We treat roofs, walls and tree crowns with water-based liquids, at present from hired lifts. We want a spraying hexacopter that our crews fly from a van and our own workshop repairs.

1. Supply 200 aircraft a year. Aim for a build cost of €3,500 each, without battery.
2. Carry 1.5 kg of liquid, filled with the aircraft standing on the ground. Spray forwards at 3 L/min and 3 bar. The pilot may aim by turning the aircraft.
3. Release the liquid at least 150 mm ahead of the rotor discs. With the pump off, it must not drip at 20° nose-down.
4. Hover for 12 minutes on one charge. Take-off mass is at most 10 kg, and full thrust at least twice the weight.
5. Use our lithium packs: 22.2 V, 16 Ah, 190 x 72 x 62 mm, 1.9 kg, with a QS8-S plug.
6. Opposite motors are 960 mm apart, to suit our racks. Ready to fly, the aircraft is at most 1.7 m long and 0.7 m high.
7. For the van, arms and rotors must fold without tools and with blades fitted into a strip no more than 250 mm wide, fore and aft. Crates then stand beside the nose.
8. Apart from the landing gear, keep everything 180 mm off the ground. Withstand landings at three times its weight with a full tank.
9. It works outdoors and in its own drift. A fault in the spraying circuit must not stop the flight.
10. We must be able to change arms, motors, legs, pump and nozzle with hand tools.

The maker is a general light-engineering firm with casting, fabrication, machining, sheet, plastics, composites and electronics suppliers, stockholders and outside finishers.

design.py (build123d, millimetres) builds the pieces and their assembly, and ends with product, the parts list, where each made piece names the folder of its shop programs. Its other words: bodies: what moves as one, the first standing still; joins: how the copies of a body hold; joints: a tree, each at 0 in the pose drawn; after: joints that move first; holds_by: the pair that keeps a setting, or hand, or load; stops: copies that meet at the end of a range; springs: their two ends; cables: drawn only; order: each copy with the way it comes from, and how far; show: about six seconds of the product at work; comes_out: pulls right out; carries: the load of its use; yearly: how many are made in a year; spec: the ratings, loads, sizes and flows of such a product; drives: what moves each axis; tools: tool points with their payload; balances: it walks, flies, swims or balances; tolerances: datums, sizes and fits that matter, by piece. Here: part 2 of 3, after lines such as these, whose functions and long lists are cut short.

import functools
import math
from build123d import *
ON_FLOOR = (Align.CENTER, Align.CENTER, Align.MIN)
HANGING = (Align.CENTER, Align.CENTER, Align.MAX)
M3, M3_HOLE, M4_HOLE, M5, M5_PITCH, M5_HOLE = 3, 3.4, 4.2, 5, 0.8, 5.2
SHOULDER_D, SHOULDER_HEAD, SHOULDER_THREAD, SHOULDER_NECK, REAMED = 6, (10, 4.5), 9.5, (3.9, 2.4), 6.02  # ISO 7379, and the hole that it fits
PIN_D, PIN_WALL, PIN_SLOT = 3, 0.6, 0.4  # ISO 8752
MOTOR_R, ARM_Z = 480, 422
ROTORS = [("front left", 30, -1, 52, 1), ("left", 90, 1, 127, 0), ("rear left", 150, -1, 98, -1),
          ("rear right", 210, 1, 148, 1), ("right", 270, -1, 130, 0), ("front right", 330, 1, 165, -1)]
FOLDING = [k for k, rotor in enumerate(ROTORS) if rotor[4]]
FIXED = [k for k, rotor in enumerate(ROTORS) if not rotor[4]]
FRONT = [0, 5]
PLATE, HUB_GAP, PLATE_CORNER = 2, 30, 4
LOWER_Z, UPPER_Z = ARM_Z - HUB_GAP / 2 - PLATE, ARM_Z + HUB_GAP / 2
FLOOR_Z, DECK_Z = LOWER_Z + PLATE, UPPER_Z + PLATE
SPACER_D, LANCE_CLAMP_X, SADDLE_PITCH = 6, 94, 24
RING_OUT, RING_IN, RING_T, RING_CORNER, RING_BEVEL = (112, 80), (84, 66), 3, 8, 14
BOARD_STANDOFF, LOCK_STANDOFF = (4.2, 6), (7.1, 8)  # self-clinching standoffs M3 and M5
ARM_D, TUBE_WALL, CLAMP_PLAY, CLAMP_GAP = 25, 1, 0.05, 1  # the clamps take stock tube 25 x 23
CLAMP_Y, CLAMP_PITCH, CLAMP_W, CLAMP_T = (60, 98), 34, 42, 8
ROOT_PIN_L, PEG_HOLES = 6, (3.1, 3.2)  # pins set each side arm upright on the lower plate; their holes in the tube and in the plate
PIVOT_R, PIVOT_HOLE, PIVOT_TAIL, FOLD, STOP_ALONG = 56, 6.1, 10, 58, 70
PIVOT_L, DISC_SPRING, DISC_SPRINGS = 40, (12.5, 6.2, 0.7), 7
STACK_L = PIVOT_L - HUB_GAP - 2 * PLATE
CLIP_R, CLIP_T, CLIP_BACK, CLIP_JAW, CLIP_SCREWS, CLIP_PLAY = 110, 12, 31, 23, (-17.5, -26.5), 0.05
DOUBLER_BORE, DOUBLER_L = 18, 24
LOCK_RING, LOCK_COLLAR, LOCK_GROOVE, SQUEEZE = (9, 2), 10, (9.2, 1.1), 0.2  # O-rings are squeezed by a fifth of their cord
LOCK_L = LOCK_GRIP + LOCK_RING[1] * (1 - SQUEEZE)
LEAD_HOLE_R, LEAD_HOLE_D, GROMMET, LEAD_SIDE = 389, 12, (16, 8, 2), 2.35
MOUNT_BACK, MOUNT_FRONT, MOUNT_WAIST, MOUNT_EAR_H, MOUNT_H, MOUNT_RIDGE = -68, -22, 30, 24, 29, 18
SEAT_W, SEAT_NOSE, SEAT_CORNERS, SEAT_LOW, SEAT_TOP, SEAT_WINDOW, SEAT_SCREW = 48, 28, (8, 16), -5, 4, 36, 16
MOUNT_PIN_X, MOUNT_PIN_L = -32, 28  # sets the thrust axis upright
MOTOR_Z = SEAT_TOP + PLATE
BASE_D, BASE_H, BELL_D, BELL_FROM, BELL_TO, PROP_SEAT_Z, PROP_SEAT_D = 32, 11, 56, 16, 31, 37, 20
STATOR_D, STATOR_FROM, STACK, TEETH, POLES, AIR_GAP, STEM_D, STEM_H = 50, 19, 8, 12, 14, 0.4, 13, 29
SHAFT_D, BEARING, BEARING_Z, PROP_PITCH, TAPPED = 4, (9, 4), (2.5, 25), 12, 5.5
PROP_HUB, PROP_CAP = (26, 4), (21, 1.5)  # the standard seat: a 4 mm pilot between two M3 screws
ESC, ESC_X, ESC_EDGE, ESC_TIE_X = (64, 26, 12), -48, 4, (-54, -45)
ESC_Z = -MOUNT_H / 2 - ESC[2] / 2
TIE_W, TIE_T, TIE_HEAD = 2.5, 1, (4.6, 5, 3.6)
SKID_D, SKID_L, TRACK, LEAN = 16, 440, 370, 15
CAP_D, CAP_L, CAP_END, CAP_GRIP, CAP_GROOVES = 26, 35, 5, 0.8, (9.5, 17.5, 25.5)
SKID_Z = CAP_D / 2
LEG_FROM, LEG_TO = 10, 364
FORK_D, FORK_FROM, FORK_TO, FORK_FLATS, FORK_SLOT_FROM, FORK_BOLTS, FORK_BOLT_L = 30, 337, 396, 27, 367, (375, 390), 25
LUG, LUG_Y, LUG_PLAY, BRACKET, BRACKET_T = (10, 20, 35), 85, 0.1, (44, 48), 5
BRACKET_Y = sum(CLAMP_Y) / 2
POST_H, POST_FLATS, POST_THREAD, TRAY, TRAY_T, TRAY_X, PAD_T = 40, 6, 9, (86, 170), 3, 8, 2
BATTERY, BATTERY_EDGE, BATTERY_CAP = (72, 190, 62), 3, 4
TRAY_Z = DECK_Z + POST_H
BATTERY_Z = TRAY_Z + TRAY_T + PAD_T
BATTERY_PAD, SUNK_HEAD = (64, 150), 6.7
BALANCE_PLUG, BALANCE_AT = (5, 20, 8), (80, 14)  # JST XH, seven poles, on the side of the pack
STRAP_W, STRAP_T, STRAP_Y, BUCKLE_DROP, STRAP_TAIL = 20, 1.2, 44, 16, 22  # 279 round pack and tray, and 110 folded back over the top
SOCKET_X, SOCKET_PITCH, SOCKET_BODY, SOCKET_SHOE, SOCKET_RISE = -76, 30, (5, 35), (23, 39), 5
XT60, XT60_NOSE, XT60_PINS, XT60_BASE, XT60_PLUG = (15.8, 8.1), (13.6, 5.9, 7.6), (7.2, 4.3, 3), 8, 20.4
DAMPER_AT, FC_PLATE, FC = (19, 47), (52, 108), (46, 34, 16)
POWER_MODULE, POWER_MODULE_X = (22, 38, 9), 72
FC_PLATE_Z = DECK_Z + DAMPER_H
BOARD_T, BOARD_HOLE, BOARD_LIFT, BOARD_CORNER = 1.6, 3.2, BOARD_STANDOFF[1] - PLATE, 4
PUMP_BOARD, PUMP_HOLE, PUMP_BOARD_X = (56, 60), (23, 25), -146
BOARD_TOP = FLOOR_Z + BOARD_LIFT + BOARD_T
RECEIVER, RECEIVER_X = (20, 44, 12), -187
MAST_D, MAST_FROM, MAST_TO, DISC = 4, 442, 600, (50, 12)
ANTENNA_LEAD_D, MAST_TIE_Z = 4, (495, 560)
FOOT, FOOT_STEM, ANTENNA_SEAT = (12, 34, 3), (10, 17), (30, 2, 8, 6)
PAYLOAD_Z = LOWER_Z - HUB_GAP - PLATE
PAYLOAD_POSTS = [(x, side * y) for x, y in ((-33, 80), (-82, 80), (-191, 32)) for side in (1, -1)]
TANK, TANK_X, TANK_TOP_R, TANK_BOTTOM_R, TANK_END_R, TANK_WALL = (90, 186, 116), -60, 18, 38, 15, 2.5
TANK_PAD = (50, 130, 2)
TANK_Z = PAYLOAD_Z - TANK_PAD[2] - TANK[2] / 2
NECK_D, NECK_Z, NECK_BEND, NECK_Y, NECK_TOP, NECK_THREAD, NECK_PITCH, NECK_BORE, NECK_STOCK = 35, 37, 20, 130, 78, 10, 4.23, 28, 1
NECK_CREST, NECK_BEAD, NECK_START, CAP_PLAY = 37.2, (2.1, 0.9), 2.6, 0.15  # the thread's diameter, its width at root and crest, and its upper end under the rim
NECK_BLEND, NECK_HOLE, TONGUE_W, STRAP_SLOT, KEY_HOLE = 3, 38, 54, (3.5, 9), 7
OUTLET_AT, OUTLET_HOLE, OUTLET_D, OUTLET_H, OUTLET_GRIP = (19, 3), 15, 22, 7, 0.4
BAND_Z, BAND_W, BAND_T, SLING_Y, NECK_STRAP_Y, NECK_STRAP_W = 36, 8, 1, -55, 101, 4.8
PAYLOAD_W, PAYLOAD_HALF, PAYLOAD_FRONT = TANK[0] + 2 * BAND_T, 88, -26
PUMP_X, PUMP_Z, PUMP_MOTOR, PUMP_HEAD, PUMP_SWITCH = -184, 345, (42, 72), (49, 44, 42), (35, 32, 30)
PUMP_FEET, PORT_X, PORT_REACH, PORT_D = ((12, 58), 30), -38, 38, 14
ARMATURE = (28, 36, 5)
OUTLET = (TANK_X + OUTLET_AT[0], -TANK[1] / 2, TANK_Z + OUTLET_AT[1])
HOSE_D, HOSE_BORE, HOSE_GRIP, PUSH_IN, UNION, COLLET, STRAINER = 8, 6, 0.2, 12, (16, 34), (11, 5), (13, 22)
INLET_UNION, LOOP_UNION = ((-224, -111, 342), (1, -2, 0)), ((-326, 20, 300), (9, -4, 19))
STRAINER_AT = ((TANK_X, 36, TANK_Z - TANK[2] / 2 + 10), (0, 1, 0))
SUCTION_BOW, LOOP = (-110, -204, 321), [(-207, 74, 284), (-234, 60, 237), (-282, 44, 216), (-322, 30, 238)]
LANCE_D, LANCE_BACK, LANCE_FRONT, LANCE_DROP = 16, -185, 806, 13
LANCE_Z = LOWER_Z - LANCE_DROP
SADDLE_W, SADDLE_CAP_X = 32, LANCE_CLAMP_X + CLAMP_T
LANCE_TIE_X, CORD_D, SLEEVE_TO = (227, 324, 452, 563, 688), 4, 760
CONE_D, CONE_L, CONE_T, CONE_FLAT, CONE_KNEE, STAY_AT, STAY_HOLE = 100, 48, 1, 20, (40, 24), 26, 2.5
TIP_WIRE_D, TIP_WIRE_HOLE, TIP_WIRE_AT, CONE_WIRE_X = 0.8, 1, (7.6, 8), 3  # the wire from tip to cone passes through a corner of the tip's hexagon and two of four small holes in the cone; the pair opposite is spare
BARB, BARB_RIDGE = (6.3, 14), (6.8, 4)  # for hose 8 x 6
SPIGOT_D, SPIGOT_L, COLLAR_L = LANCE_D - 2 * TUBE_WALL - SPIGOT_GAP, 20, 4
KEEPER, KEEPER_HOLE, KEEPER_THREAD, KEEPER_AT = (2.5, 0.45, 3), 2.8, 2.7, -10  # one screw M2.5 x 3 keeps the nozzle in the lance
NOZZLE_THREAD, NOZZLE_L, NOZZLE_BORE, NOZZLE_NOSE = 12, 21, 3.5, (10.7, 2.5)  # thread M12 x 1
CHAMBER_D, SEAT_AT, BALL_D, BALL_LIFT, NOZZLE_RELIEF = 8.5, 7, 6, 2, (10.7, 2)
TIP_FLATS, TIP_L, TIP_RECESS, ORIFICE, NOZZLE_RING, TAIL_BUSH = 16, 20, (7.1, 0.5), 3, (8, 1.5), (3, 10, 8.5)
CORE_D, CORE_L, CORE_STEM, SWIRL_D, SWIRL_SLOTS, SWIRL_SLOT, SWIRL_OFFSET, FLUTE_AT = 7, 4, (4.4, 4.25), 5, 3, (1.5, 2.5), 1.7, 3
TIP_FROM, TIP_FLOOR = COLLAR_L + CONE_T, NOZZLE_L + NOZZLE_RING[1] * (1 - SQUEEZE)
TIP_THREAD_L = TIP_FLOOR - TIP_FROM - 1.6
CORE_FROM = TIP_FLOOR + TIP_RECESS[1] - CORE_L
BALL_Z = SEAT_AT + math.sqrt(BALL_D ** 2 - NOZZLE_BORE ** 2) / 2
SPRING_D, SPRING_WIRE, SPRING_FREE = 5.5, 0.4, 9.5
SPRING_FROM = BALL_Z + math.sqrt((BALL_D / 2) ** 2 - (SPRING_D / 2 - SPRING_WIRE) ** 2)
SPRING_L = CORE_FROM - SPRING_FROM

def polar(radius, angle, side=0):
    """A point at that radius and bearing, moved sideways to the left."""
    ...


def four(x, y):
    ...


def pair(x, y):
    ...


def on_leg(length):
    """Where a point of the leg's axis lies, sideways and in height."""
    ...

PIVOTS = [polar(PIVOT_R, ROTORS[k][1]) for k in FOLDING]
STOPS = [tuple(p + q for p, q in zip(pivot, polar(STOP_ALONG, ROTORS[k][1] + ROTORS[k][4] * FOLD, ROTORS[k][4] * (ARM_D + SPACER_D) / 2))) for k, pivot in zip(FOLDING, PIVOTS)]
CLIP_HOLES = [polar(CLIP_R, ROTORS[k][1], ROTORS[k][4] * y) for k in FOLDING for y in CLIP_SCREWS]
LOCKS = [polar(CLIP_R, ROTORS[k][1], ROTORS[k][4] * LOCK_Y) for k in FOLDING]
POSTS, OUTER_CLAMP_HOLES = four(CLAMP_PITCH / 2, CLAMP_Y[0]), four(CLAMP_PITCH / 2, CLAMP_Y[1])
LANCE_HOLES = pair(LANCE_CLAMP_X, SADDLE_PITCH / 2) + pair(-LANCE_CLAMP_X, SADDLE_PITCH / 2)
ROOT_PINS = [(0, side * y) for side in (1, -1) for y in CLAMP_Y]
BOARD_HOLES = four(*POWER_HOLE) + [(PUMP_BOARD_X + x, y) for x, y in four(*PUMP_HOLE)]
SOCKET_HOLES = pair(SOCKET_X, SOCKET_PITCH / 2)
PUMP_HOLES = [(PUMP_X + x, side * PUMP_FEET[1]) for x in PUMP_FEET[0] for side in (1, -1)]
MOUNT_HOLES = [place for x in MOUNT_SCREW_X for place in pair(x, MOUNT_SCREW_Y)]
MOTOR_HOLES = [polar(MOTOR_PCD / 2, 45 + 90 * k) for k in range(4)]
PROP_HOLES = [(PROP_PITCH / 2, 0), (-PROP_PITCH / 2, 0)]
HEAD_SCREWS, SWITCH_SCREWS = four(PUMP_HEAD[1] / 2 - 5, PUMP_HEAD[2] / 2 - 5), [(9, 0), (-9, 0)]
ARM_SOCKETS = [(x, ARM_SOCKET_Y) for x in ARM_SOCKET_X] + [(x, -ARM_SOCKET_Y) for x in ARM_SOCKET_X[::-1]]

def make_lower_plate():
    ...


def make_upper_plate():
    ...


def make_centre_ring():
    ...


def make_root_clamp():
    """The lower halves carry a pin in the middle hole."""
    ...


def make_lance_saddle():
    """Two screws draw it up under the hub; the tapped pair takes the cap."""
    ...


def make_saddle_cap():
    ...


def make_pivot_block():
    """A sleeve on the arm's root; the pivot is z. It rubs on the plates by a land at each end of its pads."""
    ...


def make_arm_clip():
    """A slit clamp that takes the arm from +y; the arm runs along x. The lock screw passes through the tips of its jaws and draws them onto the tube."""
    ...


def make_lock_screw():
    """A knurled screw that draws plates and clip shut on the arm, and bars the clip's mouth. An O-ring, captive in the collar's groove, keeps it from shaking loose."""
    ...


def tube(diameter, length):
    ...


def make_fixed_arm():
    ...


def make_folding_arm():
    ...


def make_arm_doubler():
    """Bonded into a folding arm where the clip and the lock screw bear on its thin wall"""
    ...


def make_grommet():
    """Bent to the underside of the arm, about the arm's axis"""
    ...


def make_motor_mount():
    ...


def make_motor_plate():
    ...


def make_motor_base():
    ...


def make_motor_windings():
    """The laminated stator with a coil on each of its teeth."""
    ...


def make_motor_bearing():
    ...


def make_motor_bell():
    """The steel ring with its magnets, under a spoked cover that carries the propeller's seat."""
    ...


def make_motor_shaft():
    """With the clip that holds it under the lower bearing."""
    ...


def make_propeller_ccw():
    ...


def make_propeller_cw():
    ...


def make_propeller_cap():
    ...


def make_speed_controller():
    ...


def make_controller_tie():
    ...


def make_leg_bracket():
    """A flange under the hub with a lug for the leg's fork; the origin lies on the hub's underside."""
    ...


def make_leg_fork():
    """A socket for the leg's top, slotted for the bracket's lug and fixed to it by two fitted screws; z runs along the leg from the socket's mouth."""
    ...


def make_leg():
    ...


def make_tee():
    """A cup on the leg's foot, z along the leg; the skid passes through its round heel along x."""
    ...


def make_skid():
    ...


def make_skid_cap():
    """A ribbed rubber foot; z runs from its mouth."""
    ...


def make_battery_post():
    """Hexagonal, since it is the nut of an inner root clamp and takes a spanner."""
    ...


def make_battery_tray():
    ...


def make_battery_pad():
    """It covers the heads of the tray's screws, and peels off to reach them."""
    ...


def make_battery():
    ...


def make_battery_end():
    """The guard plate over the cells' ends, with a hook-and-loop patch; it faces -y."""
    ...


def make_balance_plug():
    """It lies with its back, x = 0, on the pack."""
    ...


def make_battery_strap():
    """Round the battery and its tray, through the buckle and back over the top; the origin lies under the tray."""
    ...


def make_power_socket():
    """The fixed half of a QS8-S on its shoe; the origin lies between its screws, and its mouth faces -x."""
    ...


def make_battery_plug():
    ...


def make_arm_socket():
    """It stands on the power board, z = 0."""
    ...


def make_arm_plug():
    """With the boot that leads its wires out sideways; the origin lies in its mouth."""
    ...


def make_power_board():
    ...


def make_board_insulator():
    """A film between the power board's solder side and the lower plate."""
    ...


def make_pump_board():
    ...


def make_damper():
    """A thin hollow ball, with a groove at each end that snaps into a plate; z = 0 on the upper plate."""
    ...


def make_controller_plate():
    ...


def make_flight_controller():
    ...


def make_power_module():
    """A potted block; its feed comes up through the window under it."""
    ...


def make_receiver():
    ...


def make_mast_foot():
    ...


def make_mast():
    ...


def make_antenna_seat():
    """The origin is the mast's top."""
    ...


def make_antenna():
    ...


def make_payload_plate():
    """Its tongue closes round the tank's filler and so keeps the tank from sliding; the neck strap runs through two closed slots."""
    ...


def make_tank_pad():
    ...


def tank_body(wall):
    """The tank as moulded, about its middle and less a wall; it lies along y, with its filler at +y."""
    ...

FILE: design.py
def neck_thread(play):
    """One turn of the filler's thread, grown by that play; z = 0 on the rim."""
    (root, crest), inner, outer, start = NECK_BEAD, NECK_D / 2, NECK_CREST / 2 + play, -NECK_START - NECK_PITCH
    half = [(inner - 0.5, root / 2 + play), (inner, root / 2 + play), (outer, crest / 2 + play)]
    with BuildPart() as bead:
        with BuildSketch(Plane.XZ):
            Polygon(*[(r, start - w) for r, w in half], *[(r, start + w) for r, w in half[::-1]], align=None)
        sweep(path=Edge.make_helix(NECK_PITCH, NECK_PITCH, inner, (0, 0, start)), is_frenet=True)
    return bead.part


def tank_moulding():
    with BuildPart() as moulding:
        add(tank_body(0))
        with Locations((0, NECK_Y, NECK_TOP)):
            add(neck_thread(0))
    return moulding.part


def make_tank():
    with BuildPart() as tank:
        add(tank_moulding())
        add(tank_body(TANK_WALL), mode=Mode.SUBTRACT)
        with Locations((0, NECK_Y, NECK_TOP)):
            Cylinder(NECK_D, NECK_D, align=ON_FLOOR, mode=Mode.SUBTRACT)  # the rim is faced for the cap's seal
            Cylinder(NECK_BORE / 2, 2 * TANK_WALL, mode=Mode.SUBTRACT)
        with BuildSketch(Plane.XZ):
            with Locations(OUTLET_AT):
                Circle(OUTLET_HOLE / 2)
        extrude(amount=TANK[1], mode=Mode.SUBTRACT)
    return tank.part


def make_tank_cap():
    """With a one-way air valve in its top; the origin lies on the neck's rim."""
    with BuildPart() as cap:
        with BuildSketch(Plane.XY.offset(-NECK_THREAD)):
            Circle(NECK_CREST / 2 + 3)
            with PolarLocations(NECK_CREST / 2 + 3.6, 12, 15):
                Circle(1.6, mode=Mode.SUBTRACT)
        extrude(amount=NECK_THREAD + 2.5)
        Cylinder(NECK_D / 2 + CAP_PLAY, NECK_THREAD, align=HANGING, mode=Mode.SUBTRACT)
        for turn in range(3):
            with Locations(Pos(0, 0, NECK_PITCH * (0.05 - turn)) * Rot(0, 0, 0.05 * 360)):
                add(neck_thread(CAP_PLAY), mode=Mode.SUBTRACT)
        Cylinder(5, 6, align=ON_FLOOR)
    return cap.part


def make_tank_outlet():
    """A rubber bung that snaps into the tank's wall and grips the hose; z points out of the tank, from the wall's outside."""
    hole, bore = OUTLET_HOLE / 2 + OUTLET_GRIP, HOSE_D / 2 - HOSE_GRIP
    with BuildPart() as bung:
        with BuildSketch(Plane.XZ) as half:
            Polygon((bore, -TANK_WALL - 4), (hole - 1, -TANK_WALL - 4), (hole + 1, -TANK_WALL - 0.8), (hole + 1, -TANK_WALL), (hole, -TANK_WALL), (hole, 0),
                    (OUTLET_D / 2, 0), (OUTLET_D / 2, OUTLET_H), (bore, OUTLET_H), align=None)
            fillet([v for v in half.vertices() if v.X == OUTLET_D / 2 and v.Y > 0], 3)
        revolve(axis=Axis.Z)
    return bung.part


def make_tank_band():
    """Round the tank's shoulder."""
    eye = NECK_D / 2 + NECK_BLEND
    with BuildPart() as band:
        with BuildSketch():
            RectangleRounded(TANK[0] + 2 * BAND_T, TANK[1] + 2 * BAND_T, TANK_END_R + BAND_T)
            RectangleRounded(TANK[0], TANK[1], TANK_END_R, mode=Mode.SUBTRACT)
        extrude(amount=BAND_W / 2, both=True)
        with Locations(Plane((0, (TANK[1] + BAND_T) / 2, NECK_Z - BAND_Z), z_dir=(0, 1, 0))):
            Cylinder(eye + 2 * BAND_T, BAND_T)
            Cylinder(eye, 2 * BAND_T, mode=Mode.SUBTRACT)
    return band.part


def make_tank_sling():
    """Under the tank, over the band and round the payload plate; about the tank's middle."""
    top, knee = PAYLOAD_Z + PLATE - TANK_Z, TANK_BOTTOM_R - TANK[2] / 2
    side = [(TANK[0] / 2, -TANK[2] / 2), (TANK[0] / 2, knee + 1), (PAYLOAD_W / 2, BAND_Z - BAND_W / 2), (PAYLOAD_W / 2, top)]
    with BuildPart() as sling:
        with BuildSketch(Plane.XZ) as loop:
            Polygon(*side, *[(-x, z) for x, z in side[::-1]], align=None)
            inside = fillet(loop.vertices().group_by(Axis.Y)[0], TANK_BOTTOM_R)
            offset(amount=STRAP_T)
            add(inside, mode=Mode.SUBTRACT)
        extrude(amount=STRAP_W / 2, both=True)
    return sling.part


def make_neck_strap():
    """Under the level part of the filler and through the slots in the payload plate; about the filler's axis."""
    top = PAYLOAD_Z + PLATE - TANK_Z - NECK_Z
    with BuildPart() as strap:
        with BuildSketch(Plane.XZ) as loop:
            with Locations((0, (top - NECK_D / 2) / 2)):
                Rectangle(NECK_D, top + NECK_D / 2)
            inside = fillet(loop.vertices().group_by(Axis.Y)[0], NECK_D / 2 - 0.01)
            offset(amount=STRAP_T)
            add(inside, mode=Mode.SUBTRACT)
        extrude(amount=NECK_STRAP_W / 2, both=True)
    return strap.part


def make_pump_motor():
    """The can with its foot; the shaft runs along x, and the origin lies on the head's face."""
    across, length = PUMP_MOTOR
    rise = PAYLOAD_Z - PUMP_Z
    with BuildPart() as motor:
        with BuildSketch(Plane.YZ):
            Circle(across / 2)
        extrude(amount=length)
        fillet(motor.edges().sort_by(Axis.X)[-1], 3)
        with BuildSketch(Plane.YZ):
            RectangleRounded(PUMP_HEAD[1], PUMP_HEAD[2] + 1, 7)
            with Locations(*HEAD_SCREWS):
                Circle(M3 / 2, mode=Mode.SUBTRACT)
        extrude(amount=6)
        with Locations((sum(PUMP_FEET[0]) / 2, 0, rise - 4)):
            Box(PUMP_FEET[0][1] - PUMP_FEET[0][0] + 12, 26, 12, align=HANGING)
        with BuildSketch(Plane.XY.offset(rise)):
            with Locations(*[(x, 0) for x in PUMP_FEET[0]]):
                SlotCenterToCenter(2 * PUMP_FEET[1], 12, rotation=90)
                with Locations(*pair(0, PUMP_FEET[1])):
                    Circle(M3_HOLE / 2, mode=Mode.SUBTRACT)
        extrude(amount=-5)
        with BuildSketch(Plane.YZ.offset(8)):
            Circle(ARMATURE[0] / 2 + AIR_GAP)
        extrude(amount=ARMATURE[1] + 12, mode=Mode.SUBTRACT)
        with BuildSketch(Plane.YZ):
            Circle(ARMATURE[2] / 2 + 0.02)
        extrude(amount=length - 3, mode=Mode.SUBTRACT)
    return motor.part


def make_pump_rotor():
    """Armature, commutator and shaft, with the eccentric that works the diaphragm."""
    across, length, shaft = ARMATURE
    with BuildPart() as rotor:
        for diameter, start, end in ((shaft, -12, PUMP_MOTOR[1] - 3.1), (across, 10, 10 + length), (12, 10 + length, 19.9 + length), (12, 8.1, 10)):
            with BuildSketch(Plane.YZ.offset(start)):
                Circle(diameter / 2)
            extrude(amount=end - start)
        with BuildSketch(Plane.YZ.offset(-12)):
            with Locations((1.5, 0)):
                Circle(8)
        extrude(amount=8)
    return rotor.part


def make_pump_head():
    """Crank case and valve housing, with a push-in port for 8 mm hose on each side."""
    length, wide, high = PUMP_HEAD
    with BuildPart() as head:
        with BuildSketch(Plane.YZ):
            RectangleRounded(wide - 4, high - 4, 12)
        extrude(amount=-length)
        for start, thick in ((0, 7), (-17, 12), (-34, 9)):
            with BuildSketch(Plane.YZ.offset(start)):
                RectangleRounded(wide, high, 7)
            extrude(amount=-thick)
        with BuildSketch(Plane.YZ):
            with Locations(*HEAD_SCREWS):
                Circle(4)
        extrude(amount=-length)
        with BuildSketch(Plane.YZ):
            Circle(12)
        extrude(amount=-15, mode=Mode.SUBTRACT)
        with Locations(Plane.XZ.shift_origin((PORT_X, 0, 0))):
            Cylinder(PORT_D / 2, 2 * PORT_REACH)
            Hole(HOSE_BORE / 2)
            with Locations((0, 0, PORT_REACH), (0, 0, PUSH_IN - PORT_REACH)):
                Hole(HOSE_D / 2, PUSH_IN)
        with Locations(Plane(origin=(-length, 0, 0), x_dir=(0, 1, 0), z_dir=(-1, 0, 0))):
            with Locations(*HEAD_SCREWS):
                CounterBoreHole(M3_HOLE / 2, 3, 4)
            with Locations(*SWITCH_SCREWS):
                Hole(M3 / 2, 6)
    return head.part


def make_pump_switch():
    with BuildPart() as housing:
        with BuildSketch(Plane.YZ):
            RectangleRounded(PUMP_SWITCH[1], PUMP_SWITCH[2], 4)
        extrude(amount=-PUMP_SWITCH[0])
        chamfer(housing.faces().sort_by(Axis.X)[0].edges(), 2)
        with Locations(Plane(origin=(-PUMP_SWITCH[0], 0, 0), x_dir=(0, 1, 0), z_dir=(-1, 0, 0))):
            with Locations(*SWITCH_SCREWS):
                CounterBoreHole(M3_HOLE / 2, 3, 5)
    return housing.part


def make_union():
    """A straight push-in union for 8 mm hose, along z from its inlet."""
    across, length = UNION
    with BuildPart() as union:
        Cylinder(across / 2, length, align=ON_FLOOR)
        chamfer(union.edges().filter_by(GeomType.CIRCLE), 1)
        Hole(HOSE_BORE / 2)
        with Locations((0, 0, length), (0, 0, PUSH_IN)):
            Hole(HOSE_D / 2, PUSH_IN)
        with Locations((0, 0, length)):
            Hole(COLLET[0] / 2, COLLET[1])
    return union.part


def make_union_collar():
    with BuildPart() as collar:
        with Locations((0, 0, -COLLET[1])):
            Cylinder(COLLET[0] / 2, COLLET[1] + 2, align=ON_FLOOR)
        with Locations((0, 0, 2)):
            Cylinder(UNION[0] / 2, 3, align=ON_FLOOR)
        Hole(HOSE_D / 2 + 0.1)
    return collar.part


def make_strainer():
    """A weighted cup that the suction hose is pushed into; z points away from the hose."""
    with BuildPart() as strainer:
        Cylinder(STRAINER[0] / 2, STRAINER[1], align=ON_FLOOR)
        fillet(strainer.edges().sort_by(Axis.Z)[-1], 3)
        Hole(HOSE_BORE / 2)
        with Locations((0, 0, PUSH_IN)):
            Hole(HOSE_D / 2, PUSH_IN)
    return strainer.part


def along(point, way, distance):
    return Vector(point) + Vector(way).normalized() * distance


def hose(*corners):
    """Clear hose round its corners in the widest arcs that leave both ends straight."""
    points = [Vector(p) for p in corners]
    runs = [b - a for a, b in zip(points, points[1:])]
    room = [run.length - PUSH_IN - 6 if k in (0, len(runs) - 1) else run.length / 2 - 0.25 for k, run in enumerate(runs)]
    with BuildPart() as tubing:
        with BuildLine() as path:
            at = points[0]
            for k, corner in enumerate(points[1:-1]):
                reach = min(room[k], room[k + 1])
                start, end = along(corner, runs[k], -reach), along(corner, runs[k + 1], reach)
                Line(at, start)
                TangentArc(start, end, tangent=runs[k].normalized())
                at = end
            Line(at, points[-1])
        with BuildSketch(Plane(points[0], z_dir=runs[0])):
            Circle(HOSE_D / 2)
            Circle(HOSE_BORE / 2, mode=Mode.SUBTRACT)
        sweep(path=path.wire())
    return tubing.part


def port(side, out):
    return [(PUMP_X + PORT_X, side * y, PUMP_Z) for y in (PORT_REACH - PUSH_IN, PORT_REACH + out)]


def make_suction_hose():
    x, y, z = OUTLET
    return hose(along(*INLET_UNION, UNION[1] - PUSH_IN), along(*INLET_UNION, UNION[1] + 44), SUCTION_BOW, (x, y - 72, z), (x, y + 44, z),
                along(*STRAINER_AT, -30), along(*STRAINER_AT, PUSH_IN))


def make_inlet_hose():
    return hose(*port(-1, 18), along(*INLET_UNION, -24), along(*INLET_UNION, PUSH_IN))


def make_loop_hose():
    return hose(*port(1, 40), *LOOP, along(*LOOP_UNION, -26), along(*LOOP_UNION, PUSH_IN))


def make_lance_hose():
    return hose(along(*LOOP_UNION, UNION[1] - PUSH_IN), along(*LOOP_UNION, UNION[1] + 28), (LANCE_BACK - 52, 0, LANCE_Z), (LANCE_FRONT - SPIGOT_L, 0, LANCE_Z))


# Lance

def make_lance():
    with BuildPart() as lance:
        add(tube(LANCE_D, LANCE_FRONT - LANCE_BACK))
        with Locations(Plane.YZ.shift_origin((0, 0, LANCE_FRONT - LANCE_BACK + KEEPER_AT))):
            Cylinder(KEEPER_HOLE / 2, LANCE_D, align=ON_FLOOR, mode=Mode.SUBTRACT)
    return lance.part


def make_tail_bush():
    """Guides the hose into the lance; z points out of the lance, from its end."""
    with BuildPart() as bush:
        Cylinder(LANCE_D / 2, TAIL_BUSH[0], align=ON_FLOOR)
        Cylinder(SPIGOT_D / 2, TAIL_BUSH[1], align=HANGING)
        chamfer(bush.edges().sort_by(Axis.Z)[0], 0.5)
        Hole(TAIL_BUSH[2] / 2)
    return bush.part


def nozzle_outline():
    """Radius and height round the outside of the nozzle body, from the barb to the nose that presses the seal."""
    spigot, barb_end, ridge = SPIGOT_D / 2, -SPIGOT_L - BARB[1], BARB_RIDGE[1] - SPIGOT_L - BARB[1]
    nose, nose_from = NOZZLE_NOSE[0], NOZZLE_L - NOZZLE_NOSE[1]
    return [(BARB[0] / 2 - 0.6, barb_end), (BARB_RIDGE[0] / 2, ridge - 0.5), (BARB_RIDGE[0] / 2, ridge), (BARB[0] / 2, ridge),
            (BARB[0] / 2, -SPIGOT_L), (spigot - 0.5, -SPIGOT_L), (spigot, 0.5 - SPIGOT_L), (spigot, 0),
            (LANCE_D / 2, 0), (LANCE_D / 2, COLLAR_L), (NOZZLE_RELIEF[0] / 2, COLLAR_L), (NOZZLE_RELIEF[0] / 2, COLLAR_L + NOZZLE_RELIEF[1]),
            (NOZZLE_THREAD / 2, COLLAR_L + NOZZLE_RELIEF[1]), (NOZZLE_THREAD / 2, nose_from - (NOZZLE_THREAD - nose) / 2), (nose / 2, nose_from), (nose / 2, NOZZLE_L)]


def make_nozzle_body():
    """Hose barb, spigot in the lance, and the chamber of the anti-drip ball, whose seat is the edge of the passage."""
    cone = (CHAMBER_D - NOZZLE_BORE) / 2 / math.tan(math.radians(59))
    with BuildPart() as body:
        with BuildSketch(Plane.XZ):
            Polygon(*nozzle_outline(), (CHAMBER_D / 2, NOZZLE_L), (CHAMBER_D / 2, SEAT_AT + cone), (NOZZLE_BORE / 2, SEAT_AT), (NOZZLE_BORE / 2, -SPIGOT_L - BARB[1]), align=None)
        revolve(axis=Axis.Z)
        with Locations(Plane((SPIGOT_D / 2, 0, KEEPER_AT), z_dir=(1, 0, 0))):
            Hole(KEEPER[0] / 2, KEEPER_THREAD)
    return body.part


def make_swirl_core():
    """Flutes and slots feed the swirl chamber in its face, which the spring presses on the tip; its stem guides the spring and stops the ball."""
    wide, deep = SWIRL_SLOT
    with BuildPart() as core:
        Cylinder(CORE_D / 2, CORE_L, align=ON_FLOOR)
        Cylinder(CORE_STEM[0] / 2, CORE_STEM[1], align=HANGING)
        chamfer(core.edges().sort_by(Axis.Z)[0], 0.3)
        with BuildSketch(Plane.XY.offset(CORE_L)):
            Circle(SWIRL_D / 2)
            with PolarLocations(SWIRL_OFFSET, SWIRL_SLOTS):
                Rectangle(wide, CORE_D, align=(Align.CENTER, Align.MIN))
        extrude(amount=-deep, mode=Mode.SUBTRACT)
        with BuildSketch():
            with PolarLocations(SWIRL_OFFSET, SWIRL_SLOTS):
                with Locations((0, FLUTE_AT + wide)):
                    SlotCenterToCenter(2 * wide, wide, rotation=90)
        extrude(amount=CORE_L, mode=Mode.SUBTRACT)
    return core.part


def make_nozzle_tip():
    """A hexagon cap nut with the orifice and the swirl core's seat; it also holds the cone. z runs from its mouth."""
    deep = TIP_FLOOR - TIP_FROM
    with BuildPart() as tip:
        with BuildSketch():
            RegularPolygon(TIP_FLATS / 2, 6, major_radius=False)
        extrude(amount=TIP_L)
        Cone(TIP_FLATS / 2 - 2 + TIP_L, TIP_FLATS / 2 - 2, TIP_L, align=ON_FLOOR, mode=Mode.INTERSECT)
        for d, depth in ((NOZZLE_THREAD, TIP_THREAD_L), (NOZZLE_THREAD - 1, deep), (TIP_RECESS[0], deep + TIP_RECESS[1]), (ORIFICE, TIP_L)):
            Cylinder(d / 2, depth, align=ON_FLOOR, mode=Mode.SUBTRACT)
        with Locations((0, 0, deep + TIP_RECESS[1])):
            Cone(SWIRL_D / 2, 0, SWIRL_D / 2 / math.tan(math.radians(59)), align=ON_FLOOR, mode=Mode.SUBTRACT)
        with Locations(Plane.XZ):
            with Locations(TIP_WIRE_AT):
                Hole(TIP_WIRE_HOLE / 2)
    return tip.part


def ring(outside, inside, high):
    with BuildPart() as sleeve:
        Cylinder(outside / 2, high, align=ON_FLOOR)
        Hole(inside / 2)
    return sleeve.part


def make_valve_ball():
    with BuildPart() as ball:
        Sphere(BALL_D / 2)
    return ball.part


def make_valve_spring():
    return ring(SPRING_D, SPRING_D - 2 * SPRING_WIRE, SPRING_L)


def make_hose_clip():
    return ring(HOSE_D + 1.4, HOSE_D - HOSE_GRIP, 6)


def cone_inside():
    """The bowl's inside, radius and height: a flat, an arc, and a straight flank to the rim."""
    with BuildLine() as inside:
        Line((NOZZLE_THREAD / 2 + 0.1, CONE_T), (CONE_FLAT / 2, CONE_T))
        TangentArc((CONE_FLAT / 2, CONE_T), CONE_KNEE, tangent=(1, 0.2))
        Line(CONE_KNEE, (CONE_D / 2 - CONE_T, CONE_L))
    return inside.wire()


def make_cone():
    with BuildPart() as cone:
        with BuildSketch(Plane.XZ):
            with BuildLine():
                add(cone_inside())
                offset(amount=CONE_T, side=Side.RIGHT)
            make_face()
        revolve(axis=Axis.Z)
        with Locations(Plane.YZ):
            with Locations((0, STAY_AT)):
                Hole(STAY_HOLE / 2)
        with Locations(Plane.XZ):
            with Locations((CONE_WIRE_X, STAY_AT), (-CONE_WIRE_X, STAY_AT)):
                Hole(TIP_WIRE_HOLE / 2, CONE_D / 2)
    return cone.part


def pair_tie(rod, cord, head_at):
    """Round a rod along x and a cord under it."""
    reach = (rod + cord) / 2
    lean = math.degrees(math.asin((rod - cord) / 2 / reach))
    with BuildPart() as strap:
        with BuildSketch(Plane.YZ):
            for extra, mode in ((TIE_T, Mode.ADD), (0, Mode.SUBTRACT)):
                big, small = polar(rod / 2 + extra, -lean), polar(cord / 2 + extra, -lean)
                small = (small[0], small[1] - reach)
                with BuildLine():
                    ThreePointArc(big, (0, rod / 2 + extra), (-big[0], big[1]))
                    Line((-big[0], big[1]), (-small[0], small[1]))
                    ThreePointArc((-small[0], small[1]), (0, -reach - cord / 2 - extra), small)
                    Line(small, big)
                make_face(mode=mode)
        extrude(amount=TIE_W / 2, both=True)
        with Locations(head_at):
            Box(*TIE_HEAD, align=ON_FLOOR)
    return strap.part


def make_lance_tie():
    return pair_tie(LANCE_D, CORD_D, (0, 0, (LANCE_D + TIE_T) / 2))


def make_mast_tie():
    return pair_tie(MAST_D, ANTENNA_LEAD_D, Location((0, (MAST_D + TIE_T) / 2, -MAST_D / 2), (-90, 0, 0)))


# Standard parts

def screw(d, length, head, high, key, dome, lead_in=None):
    with BuildPart() as piece:
        Cylinder(head / 2, high, align=ON_FLOOR)
        fillet(piece.edges().sort_by(Axis.Z)[-1], dome)
        Cylinder(d / 2, length, align=HANGING)
        chamfer(piece.edges().sort_by(Axis.Z)[0], lead_in or 0.12 * d)
        with BuildSketch(Plane.XY.offset(high)):
            RegularPolygon(key / 2, 6, major_radius=False)
        extrude(amount=-0.55 * high, mode=Mode.SUBTRACT)
    return piece.part


@functools.cache
def make_cap_screw(d, length):
    """ISO 4762."""
    return screw(d, length, 1.5 * d + 1, d, 0.5 * d + 1, 0.1 * d)


@functools.cache
def make_button_screw(length):
    """ISO 7380, M3."""
    return screw(M3, length, 5.7, 1.65, 2, 1.4)


def make_sunk_screw(length):
    """ISO 10642, M3."""
    with BuildPart() as piece:
        Cone(M3 / 2, SUNK_HEAD / 2, (SUNK_HEAD - M3) / 2, align=HANGING)
        Cylinder(M3 / 2, length, align=HANGING)
        with BuildSketch():
            RegularPolygon(1, 6, major_radius=False)
        extrude(amount=-1.1, mode=Mode.SUBTRACT)
    return piece.part


def make_keeper_screw():
    """ISO 7380, M2.5."""
    return screw(KEEPER[0], KEEPER[2], 4.7, 1.4, 1.5, 1.2)


def make_shoulder_screw(length):
    """ISO 7379; the origin lies on the shoulder's end, and the thread points to -z."""
    neck, bare = SHOULDER_NECK
    with BuildPart() as piece:
        with Locations((0, 0, length)):
            add(screw(SHOULDER_D, length, *SHOULDER_HEAD, 3, 0.4, lead_in=0.15))
        Cylinder(neck / 2, bare, align=HANGING)
        with Locations((0, 0, -bare)):
            Cylinder(M5 / 2, SHOULDER_THREAD - bare, align=HANGING)
        chamfer(piece.edges().sort_by(Axis.Z)[0], 0.5)
    return piece.part


def make_disc_springs():
    """DIN 2093 A, in series and as fitted; the first stands with its outer edge on z = 0."""
    (outside, inside, thick), high, land = DISC_SPRING, STACK_L / DISC_SPRINGS, 0.4
    section = [(outside / 2 - land, 0), (outside / 2, 0), (outside / 2, thick), (inside / 2 + land, high), (inside / 2, high), (inside / 2, high - thick)]
    with BuildPart() as stack:
        with BuildSketch(Plane.XZ):
            for k in range(DISC_SPRINGS):
                Polygon(*[(r, k * high + (high - z if k % 2 else z)) for r, z in section][::-1 if k % 2 else 1], align=None)
        revolve(axis=Axis.Z)
    return stack.part


def make_spring_pin(length):
    """ISO 8752, as fitted, about its middle."""
    with BuildPart() as pin:
        Cylinder(PIN_D / 2, length)
        chamfer(pin.edges().filter_by(GeomType.CIRCLE), PIN_WALL / 2)
        Hole(PIN_D / 2 - PIN_WALL)
        Box(PIN_SLOT, PIN_D, length, align=(Align.CENTER, Align.MAX, Align.CENTER), mode=Mode.SUBTRACT)
    return pin.part


@functools.cache
def make_lock_nut(d):
    """ISO 10511."""
    flats, body, high = {M3: (5.5, 2.4, 4), M5: (8, 4.7, 6.2)}[d]
    with BuildPart() as nut:
        with BuildSketch():
            RegularPolygon(flats / 2, 6, major_radius=False)
        extrude(amount=body)
        Cylinder(flats / 2 - 0.2, high, align=ON_FLOOR)
        Hole(d / 2)
    return nut.part


def make_standoff(size, thread_d):
    return ring(size[0], thread_d, size[1])


def make_o_ring(bore, cord):
    with BuildPart() as o_ring:
        Torus((bore + cord) / 2, cord / 2)
    return o_ring.part


def make_spacer():
    return ring(SPACER_D, M3, HUB_GAP)


# Places

OVER = Rot(180, 0, 0)
ARMS = [Pos(0, 0, ARM_Z) * Rot(0, 0, rotor[1]) for rotor in ROTORS]
HEADS = [place * Pos(MOTOR_R, 0, 0) for place in ARMS]
MOTORS = [place * Pos(0, 0, MOTOR_Z) for place in HEADS]
BELLS = [Pos(*polar(MOTOR_R, rotor[1]), ARM_Z + MOTOR_Z) * Rot(0, 0, rotor[3]) for rotor in ROTORS]
PROPS = [place * Pos(0, 0, PROP_SEAT_Z) for place in BELLS]
SIDES = [Rot(0, 0, 0), Rot(0, 0, 180)]
LEGS = [side * Pos(0, TRACK / 2, SKID_Z) * Rot(LEAN, 0, 0) for side in SIDES]
NOZZLE = Pos(LANCE_FRONT, 0, LANCE_Z) * Rot(0, 90, 0)
TANK_AT, PUMP_AT = Pos(TANK_X, 0, TANK_Z), Pos(PUMP_X, 0, PUMP_Z)
UNIONS = [Plane(at, z_dir=way).location for at, way in (INLET_UNION, LOOP_UNION)]
FORK_BOLT_PLACES = [Pos(0, side * y, z) * Rot(0, 90, 0) for side in (1, -1) for y, z in map(on_leg, FORK_BOLTS)]
ARM_SOCKET_PLACES = [Pos(x, y, BOARD_TOP) * Rot(0, 0, math.copysign(90, y)) for x, y in ARM_SOCKETS]
BALANCE_PLACE = Pos(TRAY_X + BATTERY[0] / 2, BALANCE_AT[0], BATTERY_Z + BALANCE_AT[1])


def spread(points, z, turn=Location(), frames=(Location(),)):
    return [frame * Pos(x, y, z) * turn for frame in frames for x, y in points]


def copies(piece, places):
    return [place * piece for place in places]


if __name__ == "__main__":
    mount, cap, nut, short = make_motor_mount(), make_skid_cap(), make_lock_nut(M3), make_button_screw(10)
    assembly = Compound(children=[
        Pos(0, 0, LOWER_Z) * make_lower_plate(),  # Lower plate-1
        Pos(0, 0, UPPER_Z) * make_upper_plate(),  # Upper plate-1
        Pos(0, 0, DECK_Z) * make_centre_ring(),  # Centre ring-1
        *copies(make_spacer(), spread(STOPS + LANCE_HOLES, FLOOR_Z)),  # Hub spacer
        *copies(short, spread(STOPS, LOWER_Z, OVER) + spread(STOPS + LANCE_HOLES[2:], DECK_Z)),  # Spacer screw
        *copies(make_root_clamp(), [Pos(0, side * y, ARM_Z) * Rot(turn, 0, 0) for turn in (-90, 90) for side in (1, -1) for y in CLAMP_Y]),  # Root clamp
        *copies(make_cap_screw(M3, 45), spread(POSTS + OUTER_CLAMP_HOLES, LOWER_Z - BRACKET_T, OVER)),  # Root bolt
        *copies(nut, spread(OUTER_CLAMP_HOLES, DECK_Z)),  # Root nut
        *copies(make_spring_pin(ROOT_PIN_L), spread(ROOT_PINS, LOWER_Z + ROOT_PIN_L / 2)),  # Root pin
        *copies(make_shoulder_screw(PIVOT_L), spread(PIVOTS, DECK_Z, OVER)),  # Pivot bolt
        *copies(make_disc_springs(), spread(PIVOTS, LOWER_Z, OVER)),  # Pivot disc spring
        *copies(make_lock_nut(M5), spread(PIVOTS, DECK_Z + RING_T)),  # Pivot nut
        *copies(make_pivot_block(), [ARMS[k] * Pos(PIVOT_R, 0, 0) for k in FOLDING]),  # Pivot block
        *copies(make_arm_clip(), [ARMS[k] * Pos(CLIP_R, 0, 0) * Rot(0, 0, 90 - 90 * ROTORS[k][4]) for k in FOLDING]),  # Arm clip
        *copies(short, spread(CLIP_HOLES, LOWER_Z, OVER) + spread(CLIP_HOLES, DECK_Z)),  # Clip screw
        *copies(make_standoff(LOCK_STANDOFF, M5), spread(LOCKS, FLOOR_Z, OVER)),  # Lock standoff
        *copies(make_lock_screw(), spread(LOCKS, FLOOR_Z)),  # Lock screw

        *copies(make_o_ring(*LOCK_RING), spread(LOCKS, (DECK_Z + FLOOR_Z + LOCK_L) / 2)),  # Lock ring
        *copies(make_fixed_arm(), [ARMS[k] for k in FIXED]),  # Fixed arm
        *copies(make_folding_arm(), [ARMS[k] for k in FOLDING]),  # Folding arm
        *copies(make_arm_doubler(), [ARMS[k] * Pos(CLIP_R - DOUBLER_L / 2, 0, 0) * Rot(0, 90, 0) for k in FOLDING]),  # Arm doubler
        *copies(make_grommet(), spread([(LEAD_HOLE_R, 0)], 0, frames=ARMS)),  # Grommet
        *copies(mount, [HEADS[k] for k in FRONT]),  # Front motor mount
        *copies(mount, HEADS[1:5]),  # Motor mount
        *copies(make_cap_screw(M3, 20), spread(MOUNT_HOLES, MOUNT_EAR_H / 2, frames=HEADS)),  # Mount screw
        *copies(make_spring_pin(MOUNT_PIN_L), spread([(MOUNT_PIN_X, 0)], 0, frames=HEADS)),  # Mount pin
        *copies(make_motor_plate(), spread([(0, 0)], SEAT_TOP, frames=HEADS)),  # Motor plate
        *copies(short, spread(four(SEAT_SCREW, SEAT_SCREW), MOTOR_Z, frames=HEADS)),  # Plate screw
        *copies(make_motor_base(), MOTORS),  # Motor base
        *copies(make_motor_windings(), MOTORS),  # Motor windings
        *copies(make_motor_bearing(), [place * Pos(0, 0, z) for place in MOTORS for z in BEARING_Z]),  # Motor bearing
        *copies(make_motor_bell(), BELLS),  # Motor bell
        *copies(make_motor_shaft(), BELLS),  # Motor shaft
        *copies(make_button_screw(6), spread(MOTOR_HOLES, SEAT_TOP, OVER, HEADS)),  # Motor screw
        *copies(make_propeller_cw(), PROPS[0::2]),  # Propeller CW
        *copies(make_propeller_ccw(), PROPS[1::2]),  # Propeller CCW
        *copies(make_propeller_cap(), spread([(0, 0)], PROP_HUB[1], frames=PROPS)),  # Propeller cap
        *copies(short, spread(PROP_HOLES, PROP_HUB[1] + PROP_CAP[1], frames=PROPS)),  # Propeller screw
        *copies(make_speed_controller(), spread([(ESC_X, 0)], ESC_Z, frames=HEADS)),  # Speed controller
        *copies(make_controller_tie(), spread([(x, 0) for x in ESC_TIE_X], 0, frames=HEADS)),  # Controller tie
        *copies(make_leg_bracket(), spread([(0, BRACKET_Y)], LOWER_Z, frames=SIDES)),  # Leg bracket
        *copies(make_leg_fork(), spread([(0, 0)], FORK_FROM, frames=LEGS)),  # Leg fork
        *copies(make_leg(), spread([(0, 0)], LEG_FROM, frames=LEGS)),  # Leg
        *copies(make_tee(), LEGS),  # Tee
        *copies(make_skid(), LEGS),  # Skid
        *copies(cap, spread(pair(SKID_L / 2 + CAP_END - CAP_L, TRACK / 2), SKID_Z, Rot(0, 90, 0))),  # Front skid cap
        *copies(cap, spread(pair(CAP_L - CAP_END - SKID_L / 2, TRACK / 2), SKID_Z, Rot(0, -90, 0))),  # Rear skid cap
        *copies(make_shoulder_screw(FORK_BOLT_L), spread([(0, 0)], FORK_FLATS / 2 - FORK_BOLT_L, frames=FORK_BOLT_PLACES)),  # Fork bolt
        *copies(make_lock_nut(M5), spread([(0, 0)], -FORK_FLATS / 2, OVER, FORK_BOLT_PLACES)),  # Fork nut
        *copies(make_battery_post(), spread(POSTS, DECK_Z)),  # Battery post
        Pos(0, 0, TRAY_Z) * make_battery_tray(),  # Battery tray-1
        *copies(make_sunk_screw(10), spread(POSTS, TRAY_Z + TRAY_T)),  # Tray screw
        Pos(TRAY_X, 0, TRAY_Z + TRAY_T) * make_battery_pad(),  # Battery pad-1
        Pos(TRAY_X, 0, BATTERY_Z + BATTERY[2] / 2) * make_battery(),  # Battery-1
        *copies(make_battery_end(), spread([(0, BATTERY_CAP - BATTERY[1] / 2)], BATTERY_Z + BATTERY[2] / 2, frames=[Pos(TRAY_X, 0, 0) * side for side in SIDES])),  # Battery guard
        BALANCE_PLACE * make_balance_plug(),  # Balance plug-1
        *copies(make_battery_strap(), spread(pair(TRAY_X, STRAP_Y), TRAY_Z)),  # Battery strap
        Pos(SOCKET_X, 0, DECK_Z) * make_power_socket(),  # Power socket-1
        Pos(SOCKET_X, 0, DECK_Z) * make_battery_plug(),  # Battery plug-1
        *copies(make_button_screw(6), spread(SOCKET_HOLES, DECK_Z + PLATE)),  # Socket screw
        *copies(make_standoff(BOARD_STANDOFF, M3), spread(SOCKET_HOLES, DECK_Z, OVER)),  # Socket standoff
        Pos(0, 0, FLOOR_Z) * make_board_insulator(),  # Board insulator-1
        Pos(0, 0, FLOOR_Z + BOARD_LIFT) * make_power_board(),  # Power board-1
        *copies(make_arm_socket(), ARM_SOCKET_PLACES),  # Arm socket
        *copies(make_arm_plug(), spread([(0, 0)], XT60_BASE, frames=ARM_SOCKET_PLACES)),  # Arm plug
        Pos(POWER_MODULE_X, 0, DECK_Z) * make_power_module(),  # Power module-1
        Pos(PUMP_BOARD_X, 0, FLOOR_Z + BOARD_LIFT) * make_pump_board(),  # Pump board-1
        *copies(make_standoff(BOARD_STANDOFF, M3), spread(BOARD_HOLES, LOWER_Z)),  # Board standoff
        *copies(make_button_screw(6), spread(BOARD_HOLES, BOARD_TOP)),  # Board screw
        *copies(make_damper(), spread(four(*DAMPER_AT), DECK_Z)),  # Damper
        Pos(0, 0, FC_PLATE_Z) * make_controller_plate(),  # Controller plate-1
        Pos(0, 0, FC_PLATE_Z + PLATE) * make_flight_controller(),  # Flight controller-1
        Pos(RECEIVER_X, 0, FLOOR_Z) * make_receiver(),  # Receiver-1
        Pos(LANCE_CLAMP_X, 0, DECK_Z) * make_mast_foot(),  # Mast foot-1
        *copies(short, spread(LANCE_HOLES[:2], DECK_Z + FOOT[2])),  # Foot screw
        Pos(LANCE_CLAMP_X, 0, MAST_FROM) * make_mast(),  # Mast-1
        *copies(make_mast_tie(), [Pos(LANCE_CLAMP_X, 0, z) * Rot(0, -90, 0) for z in MAST_TIE_Z]),  # Mast tie
        Pos(LANCE_CLAMP_X, 0, MAST_TO) * make_antenna_seat(),  # Antenna seat-1
        Pos(LANCE_CLAMP_X, 0, MAST_TO + ANTENNA_SEAT[1]) * make_antenna(),  # Antenna-1
        *copies(make_spacer(), spread(PAYLOAD_POSTS, PAYLOAD_Z + PLATE)),  # Payload post
        *copies(short, spread(PAYLOAD_POSTS, FLOOR_Z) + spread(PAYLOAD_POSTS, PAYLOAD_Z, OVER)),  # Post screw
        Pos(0, 0, PAYLOAD_Z) * make_payload_plate(),  # Payload plate-1
        Pos(TANK_X, 0, PAYLOAD_Z - TANK_PAD[2]) * make_tank_pad(),  # Tank pad-1
        TANK_AT * make_tank(),  # Tank-1
        TANK_AT * Pos(0, NECK_Y, NECK_TOP) * make_tank_cap(),  # Tank cap-1
        Pos(*OUTLET) * Rot(90, 0, 0) * make_tank_outlet(),  # Tank outlet-1
        TANK_AT * Pos(0, 0, BAND_Z) * make_tank_band(),  # Tank band-1
        TANK_AT * Pos(0, SLING_Y, 0) * make_tank_sling(),  # Tank strap-1
        TANK_AT * Pos(0, NECK_STRAP_Y, NECK_Z) * make_neck_strap(),  # Neck strap-1
        PUMP_AT * make_pump_motor(),  # Pump motor-1
        PUMP_AT * make_pump_rotor(),  # Pump rotor-1
        PUMP_AT * make_pump_head(),  # Pump head-1
        PUMP_AT * Pos(-PUMP_HEAD[0], 0, 0) * make_pump_switch(),  # Pump pressure switch-1
        *copies(make_cap_screw(M3, 50), [PUMP_AT * Pos(4 - PUMP_HEAD[0], y, z) * Rot(0, -90, 0) for y, z in HEAD_SCREWS]),  # Pump head screw
        *copies(make_cap_screw(M3, 35), [PUMP_AT * Pos(5 - PUMP_HEAD[0] - PUMP_SWITCH[0], y, z) * Rot(0, -90, 0) for y, z in SWITCH_SCREWS]),  # Switch screw
        *copies(make_button_screw(12), spread(PUMP_HOLES, PAYLOAD_Z + PLATE)),  # Pump screw
        *copies(nut, spread(PUMP_HOLES, PAYLOAD_Z - 5, OVER)),  # Pump nut
        *copies(make_union(), UNIONS),  # Union
        *copies(make_union_collar(), spread([(0, 0)], UNION[1], frames=UNIONS)),  # Union collar
        Plane(STRAINER_AT[0], z_dir=STRAINER_AT[1]).location * make_strainer(),  # Strainer-1
        make_suction_hose(),  # Suction hose-1
        make_inlet_hose(),  # Inlet hose-1
        make_loop_hose(),  # Loop hose-1
        make_lance_hose(),  # Lance hose-1
        Pos(LANCE_BACK, 0, LANCE_Z) * Rot(0, 90, 0) * make_lance(),  # Lance-1
        Pos(LANCE_BACK, 0, LANCE_Z) * Rot(0, -90, 0) * make_tail_bush(),  # Tail bush-1
        *copies(make_lance_saddle(), spread([(SADDLE_CAP_X - CLAMP_T / 2, 0)], LANCE_Z, Plane.YZ.location, SIDES)),  # Lance saddle
        *copies(make_saddle_cap(), spread([(SADDLE_CAP_X, 0)], LANCE_Z, OVER * Plane.YZ.location, SIDES)),  # Saddle cap
        *copies(make_cap_screw(M3, 20), spread(LANCE_HOLES, LANCE_Z + CLAMP_GAP / 2, OVER) + spread(four(SADDLE_CAP_X, SADDLE_PITCH / 2), LANCE_Z - LANCE_DROP, OVER)),  # Saddle screw
        *copies(make_lance_tie(), spread([(x, 0) for x in LANCE_TIE_X], LANCE_Z)),  # Lance tie
        NOZZLE * make_nozzle_body(),  # Nozzle body-1
        NOZZLE * Pos(LANCE_D / 2, 0, KEEPER_AT) * Rot(0, 90, 0) * make_keeper_screw(),  # Nozzle screw-1
        NOZZLE * Pos(0, 0, -SPIGOT_L - 9) * make_hose_clip(),  # Hose clip-1
        NOZZLE * Pos(0, 0, BALL_Z) * make_valve_ball(),  # Valve ball-1
        NOZZLE * Pos(0, 0, SPRING_FROM) * make_valve_spring(),  # Valve spring-1
        NOZZLE * Pos(0, 0, CORE_FROM) * make_swirl_core(),  # Swirl core-1
        NOZZLE * Pos(0, 0, (NOZZLE_L + TIP_FLOOR) / 2) * make_o_ring(*NOZZLE_RING),  # Nozzle seal-1
        NOZZLE * Pos(0, 0, COLLAR_L) * make_cone(),  # Cone-1
        NOZZLE * Pos(0, 0, TIP_FROM) * make_nozzle_tip(),  # Nozzle tip-1
    ])


# The product

def named(piece, first, last=None):
    return [f"{piece}-{n}" for n in range(first, (last or first) + 1)]


def share(piece, k, count=1):
    """The k-th set of a piece that comes in sets."""
    return named(piece, k * count + 1, (k + 1) * count)


def made(folder, material, finish):
    return {"folder": folder, "material": material, "finish": finish}


def bought(name, material, finish, grams, **more):
    return {"bought": name, "material": material, "finish": finish, "grams": grams, **more}


def fastener(name):
    """Black stainless; screws in tapped metal are set with thread locker."""
    return {"bought": name, "material": "stainless steel 304", "finish": "blackened stainless steel"}


def thread(male, start, end, d=M3, pitch=0.5):
    return {"male": male, "d": d, "pitch": pitch, "from": list(start), "to": list(end)}


def point(place, *xyz):
    return (place * Pos(*xyz)).position


def way(place, *xyz):
    return [round(v, 5) for v in point(place, *xyz) - place.position]


def put(names, come_from=None, travel=None, **more):
    return {"put": names, **({"from": list(come_from), "travel": travel} if come_from else {}), **more}


def lead(d, finish, *corners):
    """A cable through (body, point) corners, each rounded to a little over three diameters."""
    points = [Vector(p) for _, p in corners]
    ways = [(b - a).normalized() for a, b in zip(points, points[1:])]
    through = [(corners[0][0], points[0], ways[0])]
    for (body, _), at, before, after in zip(corners[1:], points[1:], ways, ways[1:]):
        cut = 3.1 * d * math.tan(math.radians(before.get_angle(after)) / 2)
        through += [(body, at - before * cut, before), (body, at + after * cut, after)] if cut > 0.2 else [(body, at, after)]
    through.append((corners[-1][0], points[-1], ways[-1]))
    return {"d": d, "finish": finish, "through": [[body, [round(v, 2) for v in at], [round(v, 3) for v in to]] for body, at, to in through]}


def fixed_lead(d, finish, *points):
    return lead(d, finish, *[("frame", p) for p in points])


UP, DOWN, AHEAD, BACK = (0, 0, 1), (0, 0, -1), (1, 0, 0), (-1, 0, 0)
CARBON, RED_WIRE, BLACK_WIRE = "#26282c plastic", "red rubber", "black rubber"
MOTOR = "brushless outrunner motor 5008, 340 KV, 25 V 30 A, sensorless, shaft 4"
PUMP = "diaphragm pump with DC motor 24 V 45 W, 3 L/min at 3 bar, with pressure switch and suppression capacitor"
PACK = "lithium polymer battery 6S 22.2 V 16 Ah 15C with balance lead"
PUSH_UNION, HOSE = "push-in union, 8 mm tube, straight, 10 bar", "polyurethane hose 8 x 6, 10 bar"
BODY = [f"{rotor[0]} arm" if rotor[4] else "frame" for rotor in ROTORS]
TUBE = [f"Folding arm-{FOLDING.index(k) + 1}" if k in FOLDING else f"Fixed arm-{FIXED.index(k) + 1}" for k in range(6)]
MOUNT = [f"Front motor mount-{FRONT.index(k) + 1}" if k in FRONT else f"Motor mount-{k}" for k in range(6)]
PROPELLER = [f"Propeller {'CCW' if k % 2 else 'CW'}-{k // 2 + 1}" for k in range(6)]
UNSCREWED = 360 * (HUB_GAP + LOCK_STANDOFF[1]) / M5_PITCH  # ten turns free its thread, and then it is lifted out
# The turn that lays each blade along its arm, for folding
STOWED = {f"{name} rotor": sense * (bearing - blade) % 180 for name, bearing, sense, blade, _ in ROTORS}


def stator_set(k):
    return share("Motor base", k) + share("Motor windings", k) + share("Motor bearing", k, 2)


def rotor_set(k):
    return share("Motor bell", k) + share("Motor shaft", k)


def arm_set(k):
    return [TUBE[k], MOUNT[k], *stator_set(k), *share("Motor plate", k), *share("Speed controller", k), *share("Controller tie", k, 2), *share("Grommet", k),
            *share("Mount screw", k, 4), *share("Mount pin", k), *share("Plate screw", k, 4), *share("Motor screw", k, 4)]


def arm_steps(k):
    steps = [put([TUBE[k]]), put(share("Grommet", k), DOWN, 10), put([MOUNT[k]], way(ARMS[k], 1, 0, 0), 50), put(share("Mount pin", k), UP, 30), put(share("Mount screw", k, 4), UP, 25),
             put(share("Motor plate", k), UP, 15), put(share("Plate screw", k, 4), UP, 15), put(stator_set(k) + rotor_set(k), UP, 15), put(share("Motor screw", k, 4), DOWN, 25),
             put(share("Speed controller", k), DOWN, 10), put(share("Controller tie", k, 2), in_place="tied")]
    if k in FOLDING:
        n = FOLDING.index(k)
        steps += [put(share("Arm doubler", n), way(ARMS[k], -1, 0, 0), 90), put(share("Pivot block", n), way(ARMS[k], -1, 0, 0), 35)]
    return {"group": f"{ROTORS[k][0]} arm", "steps": steps}


def folding_arm_steps(n, k):
    """The arm slides in between the plates and sideways into its clip; then come its pivot and its lock."""
    return [put([f"@{ROTORS[k][0]} arm"], path=[way(ARMS[k], 20, 0, 0), way(ARMS[k], 0, ROTORS[k][4] * 41, 0), way(ARMS[k], 100, 0, 0)]),
            {"group": f"pivot {n + 1}", "steps": [put(share("Pivot bolt", n)), put(share("Pivot disc spring", n), UP, 55)]}, put([f"@pivot {n + 1}"], DOWN, 55), put(share("Pivot nut", n), UP, 10),
            {"group": f"lock {n + 1}", "steps": [put(share("Lock screw", n)), put(share("Lock ring", n), DOWN, 45)]}, put([f"@lock {n + 1}"], UP, 45)]


def root_clamp_steps(n):
    return [{"group": f"root clamp {n + 1}", "steps": [put(share("Root clamp", n)), put(share("Root pin", n), DOWN, 10)]}, put([f"@root clamp {n + 1}"], UP, 35)]


def strainer_way():
    """Off the hose, up to the filler and round its bend."""
    middle = STRAINER_AT[0][1] + PUSH_IN + 1 + STRAINER[1] / 2
    far = polar(NECK_BEND, 45)[0]
    return [(0, PUSH_IN + 1, 0), (0, 0, TANK_Z + NECK_Z - STRAINER_AT[0][2]), (0, NECK_Y - NECK_BEND - middle, 0), (0, far, NECK_BEND - far), (0, NECK_BEND - far, far), (0, 0, 40)]


def board_steps(name, k):
    return [put([name], UP, 35), put(share("Board screw", k, 4), UP, 35)]


def leg_steps(k):
    return {"group": f"leg {k + 1}", "steps": [
        put(share("Tee", k)), put(share("Skid", k), AHEAD, SKID_L / 2 + 20), put(share("Leg", k), way(LEGS[k], 0, 0, 1), 30), put(share("Leg fork", k), way(LEGS[k], 0, 0, 1), 35),
        put(share("Front skid cap", k), AHEAD, 35), put(share("Rear skid cap", k), BACK, 35)]}
